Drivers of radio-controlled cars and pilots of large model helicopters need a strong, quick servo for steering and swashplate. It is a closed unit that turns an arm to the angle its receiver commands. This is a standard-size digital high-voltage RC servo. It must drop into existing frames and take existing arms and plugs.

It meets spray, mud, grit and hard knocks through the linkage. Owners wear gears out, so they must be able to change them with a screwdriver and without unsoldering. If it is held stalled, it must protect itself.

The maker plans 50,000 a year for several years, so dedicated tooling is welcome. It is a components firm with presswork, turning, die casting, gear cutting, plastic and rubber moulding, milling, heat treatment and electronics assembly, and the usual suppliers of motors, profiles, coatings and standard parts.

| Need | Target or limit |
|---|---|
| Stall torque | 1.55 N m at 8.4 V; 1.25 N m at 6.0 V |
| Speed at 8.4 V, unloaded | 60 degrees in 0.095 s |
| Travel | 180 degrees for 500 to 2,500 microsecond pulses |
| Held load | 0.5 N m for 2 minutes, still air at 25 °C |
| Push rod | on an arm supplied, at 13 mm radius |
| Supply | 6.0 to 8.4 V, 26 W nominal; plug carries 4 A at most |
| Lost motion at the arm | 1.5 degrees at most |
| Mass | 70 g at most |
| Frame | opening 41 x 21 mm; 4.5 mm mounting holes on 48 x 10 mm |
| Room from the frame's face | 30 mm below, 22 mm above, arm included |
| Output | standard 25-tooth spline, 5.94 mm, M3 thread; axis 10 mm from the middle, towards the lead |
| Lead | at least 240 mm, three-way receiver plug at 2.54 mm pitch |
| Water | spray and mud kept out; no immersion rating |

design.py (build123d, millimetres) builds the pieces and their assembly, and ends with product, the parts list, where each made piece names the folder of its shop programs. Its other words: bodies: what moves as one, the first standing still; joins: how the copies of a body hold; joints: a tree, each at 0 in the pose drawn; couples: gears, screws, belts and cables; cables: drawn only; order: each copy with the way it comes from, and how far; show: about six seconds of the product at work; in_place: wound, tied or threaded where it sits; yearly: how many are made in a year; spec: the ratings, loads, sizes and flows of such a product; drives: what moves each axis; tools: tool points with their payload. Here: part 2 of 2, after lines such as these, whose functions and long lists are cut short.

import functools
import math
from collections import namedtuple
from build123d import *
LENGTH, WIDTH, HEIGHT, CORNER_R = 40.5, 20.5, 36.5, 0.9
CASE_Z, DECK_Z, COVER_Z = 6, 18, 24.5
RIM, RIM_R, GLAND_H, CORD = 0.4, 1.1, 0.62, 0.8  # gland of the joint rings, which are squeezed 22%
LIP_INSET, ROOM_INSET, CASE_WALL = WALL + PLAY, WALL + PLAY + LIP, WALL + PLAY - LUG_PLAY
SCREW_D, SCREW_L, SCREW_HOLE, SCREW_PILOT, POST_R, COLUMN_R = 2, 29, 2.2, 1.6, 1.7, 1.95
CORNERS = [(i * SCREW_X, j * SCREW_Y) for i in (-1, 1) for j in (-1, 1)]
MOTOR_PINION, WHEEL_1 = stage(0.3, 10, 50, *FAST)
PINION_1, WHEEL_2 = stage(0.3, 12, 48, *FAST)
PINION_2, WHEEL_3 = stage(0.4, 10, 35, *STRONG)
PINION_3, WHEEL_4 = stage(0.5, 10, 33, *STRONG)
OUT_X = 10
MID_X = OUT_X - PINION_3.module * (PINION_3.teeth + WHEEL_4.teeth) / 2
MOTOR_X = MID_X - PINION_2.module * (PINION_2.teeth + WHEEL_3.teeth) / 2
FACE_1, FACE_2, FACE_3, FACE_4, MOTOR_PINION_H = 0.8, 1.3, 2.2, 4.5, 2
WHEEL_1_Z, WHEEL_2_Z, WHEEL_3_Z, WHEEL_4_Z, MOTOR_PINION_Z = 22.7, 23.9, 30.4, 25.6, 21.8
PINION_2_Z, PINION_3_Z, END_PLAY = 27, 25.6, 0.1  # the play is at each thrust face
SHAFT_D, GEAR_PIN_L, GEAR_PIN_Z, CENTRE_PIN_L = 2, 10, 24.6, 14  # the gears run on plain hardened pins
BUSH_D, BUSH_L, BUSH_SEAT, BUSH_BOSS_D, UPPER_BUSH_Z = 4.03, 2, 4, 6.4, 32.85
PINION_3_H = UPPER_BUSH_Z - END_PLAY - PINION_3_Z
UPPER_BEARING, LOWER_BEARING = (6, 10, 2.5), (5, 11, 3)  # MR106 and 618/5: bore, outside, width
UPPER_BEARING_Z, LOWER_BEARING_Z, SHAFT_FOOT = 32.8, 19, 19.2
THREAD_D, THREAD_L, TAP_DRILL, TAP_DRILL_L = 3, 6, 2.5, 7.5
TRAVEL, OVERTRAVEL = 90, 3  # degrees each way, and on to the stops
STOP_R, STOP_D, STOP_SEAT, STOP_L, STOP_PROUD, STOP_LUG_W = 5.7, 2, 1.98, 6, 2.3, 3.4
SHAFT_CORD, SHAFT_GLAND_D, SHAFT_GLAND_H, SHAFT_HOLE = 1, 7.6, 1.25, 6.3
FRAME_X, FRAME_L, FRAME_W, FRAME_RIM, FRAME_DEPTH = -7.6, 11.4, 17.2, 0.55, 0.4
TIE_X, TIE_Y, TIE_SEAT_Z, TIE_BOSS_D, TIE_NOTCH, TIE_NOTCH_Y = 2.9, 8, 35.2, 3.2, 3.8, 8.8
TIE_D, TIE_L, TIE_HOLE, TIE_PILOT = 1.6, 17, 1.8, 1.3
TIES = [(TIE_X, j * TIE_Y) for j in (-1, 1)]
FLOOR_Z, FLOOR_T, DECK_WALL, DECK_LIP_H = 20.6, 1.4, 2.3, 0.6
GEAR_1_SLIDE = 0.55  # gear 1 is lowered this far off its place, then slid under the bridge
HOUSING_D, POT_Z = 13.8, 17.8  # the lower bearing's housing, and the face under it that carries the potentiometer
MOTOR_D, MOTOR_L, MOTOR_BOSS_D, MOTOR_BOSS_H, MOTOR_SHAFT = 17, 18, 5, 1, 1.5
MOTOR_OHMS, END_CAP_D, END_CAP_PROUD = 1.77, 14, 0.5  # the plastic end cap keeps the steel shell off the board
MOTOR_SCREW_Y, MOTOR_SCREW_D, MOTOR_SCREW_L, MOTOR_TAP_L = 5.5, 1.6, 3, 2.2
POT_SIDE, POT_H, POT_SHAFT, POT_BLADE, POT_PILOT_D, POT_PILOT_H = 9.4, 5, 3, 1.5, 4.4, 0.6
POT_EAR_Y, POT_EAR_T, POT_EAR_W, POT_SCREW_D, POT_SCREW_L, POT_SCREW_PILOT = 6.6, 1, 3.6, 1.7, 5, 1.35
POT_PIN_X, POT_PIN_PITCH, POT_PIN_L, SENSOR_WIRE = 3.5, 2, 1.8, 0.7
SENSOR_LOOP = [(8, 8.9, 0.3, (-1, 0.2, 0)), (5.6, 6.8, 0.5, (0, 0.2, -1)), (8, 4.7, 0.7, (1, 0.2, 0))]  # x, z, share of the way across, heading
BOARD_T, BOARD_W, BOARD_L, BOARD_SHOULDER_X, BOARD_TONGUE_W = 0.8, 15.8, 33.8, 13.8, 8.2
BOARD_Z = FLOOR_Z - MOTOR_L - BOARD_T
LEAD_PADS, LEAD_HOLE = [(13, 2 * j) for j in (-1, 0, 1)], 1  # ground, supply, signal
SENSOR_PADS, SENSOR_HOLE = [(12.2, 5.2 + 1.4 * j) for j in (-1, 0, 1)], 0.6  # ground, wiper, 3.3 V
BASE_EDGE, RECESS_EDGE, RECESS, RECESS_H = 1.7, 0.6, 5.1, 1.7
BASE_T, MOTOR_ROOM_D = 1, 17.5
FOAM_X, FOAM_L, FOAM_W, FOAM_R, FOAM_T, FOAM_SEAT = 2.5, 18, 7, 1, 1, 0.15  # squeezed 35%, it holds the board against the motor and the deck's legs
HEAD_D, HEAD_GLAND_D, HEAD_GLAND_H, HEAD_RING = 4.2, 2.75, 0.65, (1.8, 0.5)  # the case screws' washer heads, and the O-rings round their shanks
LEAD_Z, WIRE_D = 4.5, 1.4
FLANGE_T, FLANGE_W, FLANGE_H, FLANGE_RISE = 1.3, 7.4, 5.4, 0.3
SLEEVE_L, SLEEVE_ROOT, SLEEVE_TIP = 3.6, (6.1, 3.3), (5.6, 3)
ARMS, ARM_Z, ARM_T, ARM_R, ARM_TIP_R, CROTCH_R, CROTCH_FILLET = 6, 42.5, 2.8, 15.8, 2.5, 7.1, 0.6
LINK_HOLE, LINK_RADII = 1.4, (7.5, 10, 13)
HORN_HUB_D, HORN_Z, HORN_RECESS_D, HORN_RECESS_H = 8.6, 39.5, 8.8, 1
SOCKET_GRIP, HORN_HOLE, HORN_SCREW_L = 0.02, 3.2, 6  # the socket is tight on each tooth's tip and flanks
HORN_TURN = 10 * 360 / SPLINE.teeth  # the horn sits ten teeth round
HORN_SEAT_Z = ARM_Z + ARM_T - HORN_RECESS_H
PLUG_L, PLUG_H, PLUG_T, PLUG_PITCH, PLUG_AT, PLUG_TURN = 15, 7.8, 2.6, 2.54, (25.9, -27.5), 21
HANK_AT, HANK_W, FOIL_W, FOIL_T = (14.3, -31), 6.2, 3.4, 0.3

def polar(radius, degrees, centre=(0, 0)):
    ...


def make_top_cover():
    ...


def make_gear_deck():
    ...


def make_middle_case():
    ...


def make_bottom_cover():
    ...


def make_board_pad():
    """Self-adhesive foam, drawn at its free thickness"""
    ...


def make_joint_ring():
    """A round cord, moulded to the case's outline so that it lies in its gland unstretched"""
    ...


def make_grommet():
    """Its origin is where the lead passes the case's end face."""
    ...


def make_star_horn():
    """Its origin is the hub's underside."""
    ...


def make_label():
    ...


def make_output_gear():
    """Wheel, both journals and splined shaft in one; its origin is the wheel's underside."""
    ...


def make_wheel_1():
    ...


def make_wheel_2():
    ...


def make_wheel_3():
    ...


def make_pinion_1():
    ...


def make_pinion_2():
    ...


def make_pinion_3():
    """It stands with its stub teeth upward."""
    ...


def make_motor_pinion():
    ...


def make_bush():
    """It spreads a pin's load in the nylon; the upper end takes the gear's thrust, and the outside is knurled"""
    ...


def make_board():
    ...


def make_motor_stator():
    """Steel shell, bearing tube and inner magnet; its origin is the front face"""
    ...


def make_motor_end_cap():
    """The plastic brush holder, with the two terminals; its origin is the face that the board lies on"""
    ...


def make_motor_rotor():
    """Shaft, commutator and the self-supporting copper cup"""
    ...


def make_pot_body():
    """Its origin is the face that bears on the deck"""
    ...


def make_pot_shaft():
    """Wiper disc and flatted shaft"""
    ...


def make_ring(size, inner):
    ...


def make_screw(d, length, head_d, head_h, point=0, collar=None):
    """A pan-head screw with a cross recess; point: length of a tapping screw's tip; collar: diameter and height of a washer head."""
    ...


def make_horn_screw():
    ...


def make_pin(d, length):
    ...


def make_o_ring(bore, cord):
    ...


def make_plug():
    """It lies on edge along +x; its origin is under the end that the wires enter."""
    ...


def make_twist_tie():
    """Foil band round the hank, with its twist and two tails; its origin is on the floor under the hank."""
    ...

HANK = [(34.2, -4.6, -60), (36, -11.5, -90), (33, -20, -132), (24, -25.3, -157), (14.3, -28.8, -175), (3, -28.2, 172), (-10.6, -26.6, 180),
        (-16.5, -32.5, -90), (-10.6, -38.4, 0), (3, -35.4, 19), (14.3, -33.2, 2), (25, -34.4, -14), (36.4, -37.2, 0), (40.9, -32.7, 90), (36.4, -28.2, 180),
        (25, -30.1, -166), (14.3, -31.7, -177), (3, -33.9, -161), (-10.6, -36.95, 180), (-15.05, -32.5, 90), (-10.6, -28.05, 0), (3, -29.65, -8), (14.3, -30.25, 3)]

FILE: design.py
def lead_wire(k, finish):
    """One wire of the ribbon: k is -1 for ground, 0 for supply, 1 for signal. The ribbon leaves flat and twists on edge."""
    level = 1.5 * WIRE_D + FOIL_T + 0.1
    way = [[(*LEAD_PADS[k + 1], BOARD_Z + BOARD_T), (0.65, 0, 0.76)],
           [(LENGTH / 2 - ROOM_INSET - 1, k * WIRE_D, LEAD_Z), (1, 0, 0)],
           [(LENGTH / 2 + FLANGE_T + SLEEVE_L, k * WIRE_D, LEAD_Z), (1, 0, 0)]]
    for n, (x, y, heading) in enumerate(HANK):
        twist, z = ((50, LEAD_Z - 0.3), (80, LEAD_Z - 1))[n] if n < 2 else (90, level)
        across, up = polar(k * WIRE_D, twist)
        way.append([(*polar(across, heading + 90, (x, y)), z - up), (*polar(1, heading), 0)])
    way.append([(*polar(2, PLUG_TURN, PLUG_AT), PLUG_H / 2 - k * PLUG_PITCH), (*polar(1, PLUG_TURN), 0)])
    return {"d": WIRE_D, "finish": finish, "through": [["case", *point] for point in way]}


def sensor_wire(k, finish):
    """From a pin of the potentiometer to its pad, with a loop that lets the board be lifted out"""
    pin, pad = (OUT_X + POT_PIN_X, k * POT_PIN_PITCH, POT_Z - POT_H - POT_PIN_L), (*SENSOR_PADS[k + 1], BOARD_Z + BOARD_T)
    loop = [[(x, pin[1] + share * (pad[1] - pin[1]), z), heading] for x, z, share, heading in SENSOR_LOOP]
    return {"d": SENSOR_WIRE, "finish": finish, "through": [["case", *point] for point in ([pin, (0, 0, -1)], *loop, [pad, (0, 0, -1)])]}


if __name__ == "__main__":
    flip = Rot(X=180)
    gear_1_turn = 180 / PINION_1.teeth
    rotor_turn = (180 - gear_1_turn * WHEEL_1.teeth) / MOTOR_PINION.teeth
    bush, joint_ring, head_ring = make_bush(), make_joint_ring(), make_o_ring(*HEAD_RING)
    case_screw, tie_screw = make_screw(SCREW_D, SCREW_L, 3.5, 1.6, 1.6, (HEAD_D, 0.5)), make_screw(TIE_D, TIE_L, 3.1, 1.1)
    motor_screw, pot_screw = make_screw(MOTOR_SCREW_D, MOTOR_SCREW_L, 3.2, 1.3), make_screw(POT_SCREW_D, POT_SCREW_L, 3.2, 1.41, 1.36)
    assembly = Compound(children=[
        Pos() * make_gear_deck(),  # Gear deck-1
        Pos() * make_top_cover(),  # Top cover-1
        Pos(0, 0, CASE_Z) * make_middle_case(),  # Middle case-1
        Pos() * make_bottom_cover(),  # Bottom cover-1
        Pos(FRAME_X, 0, HEIGHT - FRAME_DEPTH) * make_label(),  # Label-1
        Pos(LENGTH / 2, 0, LEAD_Z) * make_grommet(),  # Grommet-1
        Pos(0, 0, BOARD_Z) * make_board(),  # Board-1
        Pos(FOAM_X, 0, BASE_T + FOAM_SEAT) * make_board_pad(),  # Board pad-1
        Pos(MOTOR_X, 0, FLOOR_Z) * make_motor_stator(),  # Motor stator-1
        Pos(MOTOR_X, 0, FLOOR_Z - MOTOR_L) * make_motor_end_cap(),  # Motor end cap-1
        Location((MOTOR_X, 0, FLOOR_Z), rotor_turn) * make_motor_rotor(),  # Motor rotor-1
        Location((MOTOR_X, 0, MOTOR_PINION_Z), rotor_turn) * make_motor_pinion(),  # Motor pinion-1
        Location((MID_X, 0, WHEEL_1_Z), gear_1_turn) * make_wheel_1(),  # First wheel-1
        Location((MID_X, 0, WHEEL_1_Z), gear_1_turn) * make_pinion_1(),  # First pinion-1
        Pos(MOTOR_X, 0, WHEEL_2_Z) * make_wheel_2(),  # Second wheel-1
        Pos(MOTOR_X, 0, PINION_2_Z) * make_pinion_2(),  # Second pinion-1
        Pos(MID_X, 0, WHEEL_3_Z) * make_wheel_3(),  # Third wheel-1
        Pos(MID_X, 0, PINION_3_Z + PINION_3_H) * flip * make_pinion_3(),  # Third pinion-1
        Pos(OUT_X, 0, WHEEL_4_Z) * make_output_gear(),  # Output gear-1
        Pos(OUT_X + STOP_R, 0, WHEEL_4_Z + FACE_4 + STOP_PROUD - STOP_L) * make_pin(STOP_D, STOP_L),  # Stop pin-1
        Pos(MOTOR_X, 0, GEAR_PIN_Z) * make_pin(SHAFT_D, GEAR_PIN_L),  # Gear pin-1
        Pos(MID_X, 0, FLOOR_Z) * make_pin(SHAFT_D, CENTRE_PIN_L),  # Centre pin-1
        Pos(MID_X, 0, FLOOR_Z) * bush,  # Bush-1
        *[Pos(x, 0, UPPER_BUSH_Z + BUSH_L) * flip * bush for x in (MID_X, MOTOR_X)],  # Bush
        Pos(OUT_X, 0, UPPER_BEARING_Z) * make_ring(UPPER_BEARING, True),  # Upper bearing inner ring-1
        Pos(OUT_X, 0, UPPER_BEARING_Z) * make_ring(UPPER_BEARING, False),  # Upper bearing outer ring-1
        Pos(OUT_X, 0, LOWER_BEARING_Z) * make_ring(LOWER_BEARING, True),  # Lower bearing inner ring-1
        Pos(OUT_X, 0, LOWER_BEARING_Z) * make_ring(LOWER_BEARING, False),  # Lower bearing outer ring-1
        Pos(OUT_X, 0, POT_Z) * make_pot_body(),  # Potentiometer body-1
        Pos(OUT_X, 0, POT_Z) * make_pot_shaft(),  # Potentiometer shaft-1
        Location((OUT_X, 0, HORN_Z), HORN_TURN) * make_star_horn(),  # Star horn-1
        Location((OUT_X, 0, HORN_SEAT_Z), 10) * make_horn_screw(),  # Horn screw-1
        *[Pos(x, y, RECESS_H) * flip * case_screw for x, y in CORNERS],  # Case screw
        *[Pos(x, y, TIE_SEAT_Z) * tie_screw for x, y in TIES],  # Tie screw
        *[Pos(MOTOR_X, j * MOTOR_SCREW_Y, FLOOR_Z + FLOOR_T) * motor_screw for j in (-1, 1)],  # Motor screw
        *[Pos(OUT_X, j * POT_EAR_Y, POT_Z - POT_H) * flip * pot_screw for j in (-1, 1)],  # Potentiometer screw
        *[Pos(0, 0, z) * joint_ring for z in (CASE_Z + GLAND_H / 2, DECK_Z - GLAND_H / 2, COVER_Z - GLAND_H / 2)],  # Joint ring
        *[Pos(x, y, RECESS_H + HEAD_GLAND_H - HEAD_RING[1] / 2) * head_ring for x, y in CORNERS],  # Screw O-ring
        Pos(OUT_X, 0, UPPER_BEARING_Z + UPPER_BEARING[2] + SHAFT_GLAND_H - SHAFT_CORD / 2) * make_o_ring(UPPER_BEARING[0], SHAFT_CORD),  # Shaft O-ring-1
        Location(PLUG_AT, PLUG_TURN) * make_plug(),  # Plug-1
        Pos(*HANK_AT) * make_twist_tie(),  # Twist tie-1
    ])

BLACK, ANODISED = "#262626 plastic", "#45484d hard anodised aluminium"
NYLON, DURAL, GEAR_STEEL = "PA6-GF30", "aluminium 7075-T6", "case-hardening steel 16MnCr5"
MOTOR = {"bought": f"coreless DC motor 1718, 8.4 V, {MOTOR_OHMS} ohm, 28700 rpm, 10.3 mNm at 3.7 A, flatted shaft, insulating end cap"}
POT = {"bought": "rotary potentiometer 5k, 9 mm, servo type, 220 degrees"}
UPPER, LOWER = {"bought": "ball bearing MR106 open 6x10x2.5", "finish": "steel"}, {"bought": "ball bearing 618/5 open 5x11x3", "finish": "steel"}
PIN = {"material": "bearing steel 100Cr6", "finish": "steel"}
UP, DOWN = [0, 0, 1], [0, 0, -1]


def copies(name, count):
    return [f"{name}-{n + 1}" for n in range(count)]


def hinge(name, x, z, **more):
    return {"name": name, "type": "hinge", "on": "case", "moves": name, "at": [x, 0, z], "axis": UP, **more}


def put(*names, way=UP, travel=25):
    return {"put": list(names), "from": way, "travel": travel}


product = {
    "name": "Digital high-voltage coreless servo, standard size",
    "yearly": 50000,
    "pieces": {
        "Top cover": {"folder": "top_cover", "material": NYLON, "finish": BLACK},
        "Gear deck": {"folder": "gear_deck", "material": NYLON, "finish": BLACK},
        "Middle case": {"folder": "middle_case", "material": "aluminium 6063-T6", "finish": "#d81e28 anodised aluminium"},
        "Bottom cover": {"folder": "bottom_cover", "material": NYLON, "finish": BLACK},
        "Star horn": {"folder": "star_horn", "material": NYLON, "finish": BLACK},
        "Grommet": {"folder": "grommet", "material": "rubber NBR", "finish": "black rubber"},
        "Joint ring": {"folder": "joint_ring", "material": "rubber NBR", "finish": "black rubber"},
        "Board pad": {"folder": "board_pad", "material": "foam", "finish": "black foam"},
        "Label": {"folder": "label", "material": "PET", "finish": "white plastic"},
        "Board": {"folder": "board", "material": "FR4", "finish": "red plastic"},
        "Motor pinion": {"folder": "motor_pinion", "material": "brass C360", "finish": "brass"},
        "First wheel": {"folder": "first_wheel", "material": DURAL, "finish": ANODISED},
        "First pinion": {"folder": "first_pinion", "material": GEAR_STEEL, "finish": "steel"},
        "Second wheel": {"folder": "second_wheel", "material": DURAL, "finish": ANODISED},
        "Second pinion": {"folder": "second_pinion", "material": GEAR_STEEL, "finish": "steel"},
        "Third wheel": {"folder": "third_wheel", "material": DURAL, "finish": ANODISED},
        "Third pinion": {"folder": "third_pinion", "material": GEAR_STEEL, "finish": "steel"},
        "Output gear": {"folder": "output_gear", "material": DURAL, "finish": ANODISED},
        "Bush": {"folder": "bush", "material": "brass C360", "finish": "brass"},
        "Motor stator": {**MOTOR, "finish": "zinc steel", "grams": 16.5,
                         "threads": [{"male": False, "d": MOTOR_SCREW_D, "pitch": 0.35, "from": [0, j * MOTOR_SCREW_Y, 0], "to": [0, j * MOTOR_SCREW_Y, -MOTOR_TAP_L]} for j in (-1, 1)]},
        "Motor end cap": {**MOTOR, "finish": BLACK, "grams": 0.5},
        "Motor rotor": {**MOTOR, "finish": "copper", "grams": 2.8},
        "Potentiometer body": {**POT, "finish": BLACK, "grams": 1},
        "Potentiometer shaft": {**POT, "finish": BLACK, "grams": 0.3},
        "Upper bearing inner ring": {**UPPER, "grams": 0.2},
        "Upper bearing outer ring": {**UPPER, "grams": 0.35},
        "Lower bearing inner ring": {**LOWER, "grams": 0.35},
        "Lower bearing outer ring": {**LOWER, "grams": 0.75},
        "Gear pin": {"bought": f"hardened dowel pin ISO 8734 {SHAFT_D} x {GEAR_PIN_L}", **PIN},
        "Centre pin": {"bought": f"hardened dowel pin ISO 8734 {SHAFT_D} x {CENTRE_PIN_L}", **PIN},
        "Stop pin": {"bought": f"hardened dowel pin ISO 8734 {STOP_D} x {STOP_L}", **PIN},
        # Tightened to 0.08 N m, each case screw pulls 160 N: 20 MPa on the 7.9 mm2 under its head.
        "Case screw": {"bought": f"thread-forming washer head screw for plastics {SCREW_D} x {SCREW_L}, cross recess, plain shank", "finish": "blackened steel", "material": "bolt steel 23MnB4",
                       "threads": [{"male": True, "d": SCREW_D, "pitch": -0.8, "from": [0, 0, -2 * SCREW_L / 3], "to": [0, 0, -SCREW_L]}]},
        "Motor screw": {"bought": f"ISO7045 M{MOTOR_SCREW_D}x{MOTOR_SCREW_L}"},  # set with thread locker, which is not listed
        "Potentiometer screw": {"bought": f"TAPPING {POT_SCREW_D}x{POT_SCREW_L}"},
        "Tie screw": {"bought": f"thread-forming pan head screw for plastics {TIE_D} x {TIE_L}, cross recess, sealing coat under the head", "finish": "blackened steel", "material": "bolt steel 23MnB4",
                      "threads": [{"male": True, "d": TIE_D, "pitch": -0.6, "from": [0, 0, -TIE_L / 2], "to": [0, 0, -TIE_L]}]},
        "Horn screw": {"bought": f"pan washer head screw M{THREAD_D} x {HORN_SCREW_L}, cross recess, with locking patch", "finish": "blackened steel", "material": "bolt steel 23MnB4",
                       "threads": [{"male": True, "d": THREAD_D, "pitch": 0.5, "from": [0, 0, 0], "to": [0, 0, -HORN_SCREW_L]}]},
        "Screw O-ring": {"bought": f"ORING {HEAD_RING[0]}x{HEAD_RING[1]}"},
        "Shaft O-ring": {"bought": f"ORING {UPPER_BEARING[0]}x{SHAFT_CORD}"},
        "Plug": {"bought": "JR servo plug, 3 sockets at 2.54, 4 A peak, crimped on the lead", "finish": BLACK, "grams": 0.5},
        "Twist tie": {"bought": "twist tie, gold foil on wire", "finish": "gold", "grams": 0.1},
    },
    "bodies": {
        "case": ["Gear deck-1"],
        "output": ["Output gear-1", "Stop pin-1", "Star horn-1", "Horn screw-1", "Upper bearing inner ring-1", "Lower bearing inner ring-1", "Potentiometer shaft-1"],
        "gear 3": ["Third pinion-1", "Third wheel-1"],
        "gear 2": ["Second pinion-1", "Second wheel-1"],
        "gear 1": ["First pinion-1", "First wheel-1"],
        "rotor": ["Motor rotor-1", "Motor pinion-1"],
    },
    "joins": [
        ["Motor pinion-1", "Motor rotor-1", "press"],
        ["First pinion-1", "First wheel-1", "press"],
        ["Second pinion-1", "Second wheel-1", "press"],
        ["Third pinion-1", "Third wheel-1", "press"],
        ["Stop pin-1", "Output gear-1", "press"],
        ["Star horn-1", "Output gear-1", "press"],
        ["Potentiometer shaft-1", "Output gear-1", "press"],
        ["Lower bearing outer ring-1", "Gear deck-1", "press"],
        ["Upper bearing outer ring-1", "Top cover-1", "press"],
        ["Gear pin-1", "Gear deck-1", "press"],
        ["Bush-1", "Gear deck-1", "press"],  # the bushes are knurled, and drawn smooth
        ["Bush-2", "Top cover-1", "press"],
        ["Bush-3", "Top cover-1", "press"],
        ["Board-1", "Motor end cap-1", "solder"],
        ["Board pad-1", "Bottom cover-1", "glue"],
        ["Label-1", "Top cover-1", "glue"],
    ],
    "joints": [
        hinge("output", OUT_X, UPPER_BEARING_Z, range=[-TRAVEL, TRAVEL]),  # the controller's range; the stop pin meets its lugs OVERTRAVEL further on
        hinge("gear 3", MID_X, WHEEL_3_Z),
        hinge("gear 2", MOTOR_X, WHEEL_3_Z),
        hinge("gear 1", MID_X, WHEEL_1_Z),
        hinge("rotor", MOTOR_X, FLOOR_Z),
    ],
    "couples": [
        {"follows": "gear 3", "drive": "output", "ratio": -WHEEL_4.teeth / PINION_3.teeth, "between": ["Third pinion-1", "Output gear-1"]},
        {"follows": "gear 2", "drive": "gear 3", "ratio": -WHEEL_3.teeth / PINION_2.teeth, "between": ["Second pinion-1", "Third wheel-1"]},
        {"follows": "gear 1", "drive": "gear 2", "ratio": -WHEEL_2.teeth / PINION_1.teeth, "between": ["First pinion-1", "Second wheel-1"]},
        {"follows": "rotor", "drive": "gear 1", "ratio": -WHEEL_1.teeth / MOTOR_PINION.teeth, "between": ["Motor pinion-1", "First wheel-1"]},
    ],
    # 10.3 mN m x 231 x 0.9 a stage = 1.56 N m stalled; a third of it is held for as long as the thermistor allows. 28700 rpm / 231 = 745 degrees a second, and 632 are asked for.
    "drives": [{"joint": "output", "by": ["Motor stator-1", "Motor rotor-1"], "rated": 0.5, "peak": 1.55, "speed": 632, "brake": False}],
    # The payload is the continuous pull of a push rod in the outer hole, across the axis, and no weight on the horn
    "tools": [{"on": "Star horn-1", "at": [*polar(LINK_RADII[-1], HORN_TURN % (360 / ARMS), (OUT_X, 0)), ARM_Z + ARM_T], "payload_kg": 3.9}],
    # Supply rail: 6.0 to 8.4 V, 3.2 A stalled, from the receiver by the plug and the red and brown wires to J1; it feeds the H-bridge Q1 to Q4.
    # Logic rail: 3.3 V, 10 mA, from the regulator U2; it feeds the controller U1, the shunt's amplifier U3, the potentiometer and the thermistor.
    # Motor: its two terminals are soldered into the board at M1, between the bridge's halves; both low switches brake it.
    # Shunt R8, read by the amplifier U3: the controller holds the current to 3.7 A, in a reversal too, and to 1.2 A once a stall has lasted a second.
    # Thermistor R11, beside the motor's shell: the controller lowers the current from 60 C, and at 70 C falls back to a low one, which tests must set; it never cuts it.
    # Potentiometer: three wires to the holes at RV1 (ground, wiper to the controller's converter, 3.3 V).
    # Command: 500 to 2500 microsecond pulses by the orange wire to the controller's timer.
    # There is no holding brake, fan or stop button: pulling the plug cuts the drive.
    "cables": [
        lead_wire(-1, "#4a2018 plastic"), lead_wire(0, "#d81818 plastic"), lead_wire(1, "#f58a14 plastic"),
        sensor_wire(-1, "black plastic"), sensor_wire(0, "white plastic"), sensor_wire(1, "red plastic"),
    ],
    "order": [
        {"put": ["Gear deck-1"]},
        put("Bush-1", "Gear pin-1"),
        put("Lower bearing inner ring-1", "Lower bearing outer ring-1"),
        put("Potentiometer body-1", "Potentiometer shaft-1", way=DOWN),
        put(*copies("Potentiometer screw", 2), way=DOWN),
        {"group": "motor", "steps": [{"put": ["Motor stator-1", "Motor end cap-1", "Motor rotor-1"]}, put("Motor pinion-1")]},
        put("@motor", way=DOWN),
        put(*copies("Motor screw", 2)),
        {"group": "first gear", "steps": [{"put": ["First wheel-1"]}, put("First pinion-1")]},
        {"put": ["@first gear"], "path": [[GEAR_1_SLIDE, 0, 0], [0, 0, 25]]},
        put("Centre pin-1"),
        {"group": "second gear", "steps": [{"put": ["Second wheel-1"]}, put("Second pinion-1")]},
        put("@second gear"),
        {"group": "output gear", "steps": [{"put": ["Output gear-1"]}, put("Stop pin-1")]},
        put("@output gear"),
        {"group": "third gear", "steps": [{"put": ["Third pinion-1"]}, put("Third wheel-1")]},
        put("@third gear"),  # teeth, pins and seals are greased, which is not listed
        put("Upper bearing inner ring-1", "Upper bearing outer ring-1"),
        put("Shaft O-ring-1"),  # not yet in its gland, it passes over the spline without touching
        put("Joint ring-3"),
        {"group": "cover", "steps": [{"put": ["Top cover-1"]}, put("Bush-2", "Bush-3", way=DOWN)]},
        put("@cover"),
        put(*copies("Tie screw", 2)),
        put("Joint ring-2", way=DOWN),  # from here the servo stands on its head, and the rings lie by their weight
        put("Middle case-1", way=DOWN),  # the motor's seat is smeared with thermal compound, which is not listed
        put("Joint ring-1", way=DOWN),
        put("Board-1", way=DOWN),  # it comes with the lead, on which the grommet and plug already sit
        put("Grommet-1", way=DOWN),
        {"group": "base", "steps": [{"put": ["Bottom cover-1"]}, put("Board pad-1")]},
        put("@base", way=DOWN),
        put(*copies("Screw O-ring", 4), way=DOWN),
        put(*copies("Case screw", 4), way=DOWN, travel=35),
        put("Label-1"),
        put("Star horn-1"),
        put("Horn screw-1"),
        put("Plug-1"),  # crimped on the lead beforehand
        {"put": ["Twist tie-1"], "in_place": "tied"},
    ],
    "show": [
        {"move": {"output": TRAVEL}, "seconds": 1},
        {"move": {"output": -TRAVEL}, "seconds": 2},
        {"move": {"output": 30}, "seconds": 1},
        {"move": {"output": -30}, "seconds": 0.6},
        {"move": {"output": 15}, "seconds": 0.6},
        {"move": {"output": 0}, "seconds": 0.8},
    ],
    "spec": {"grams": 59.3, "volts": 8.4, "watts": 27, "loads": [{"joint": "output", "newton_metres": 1.55}]},
}
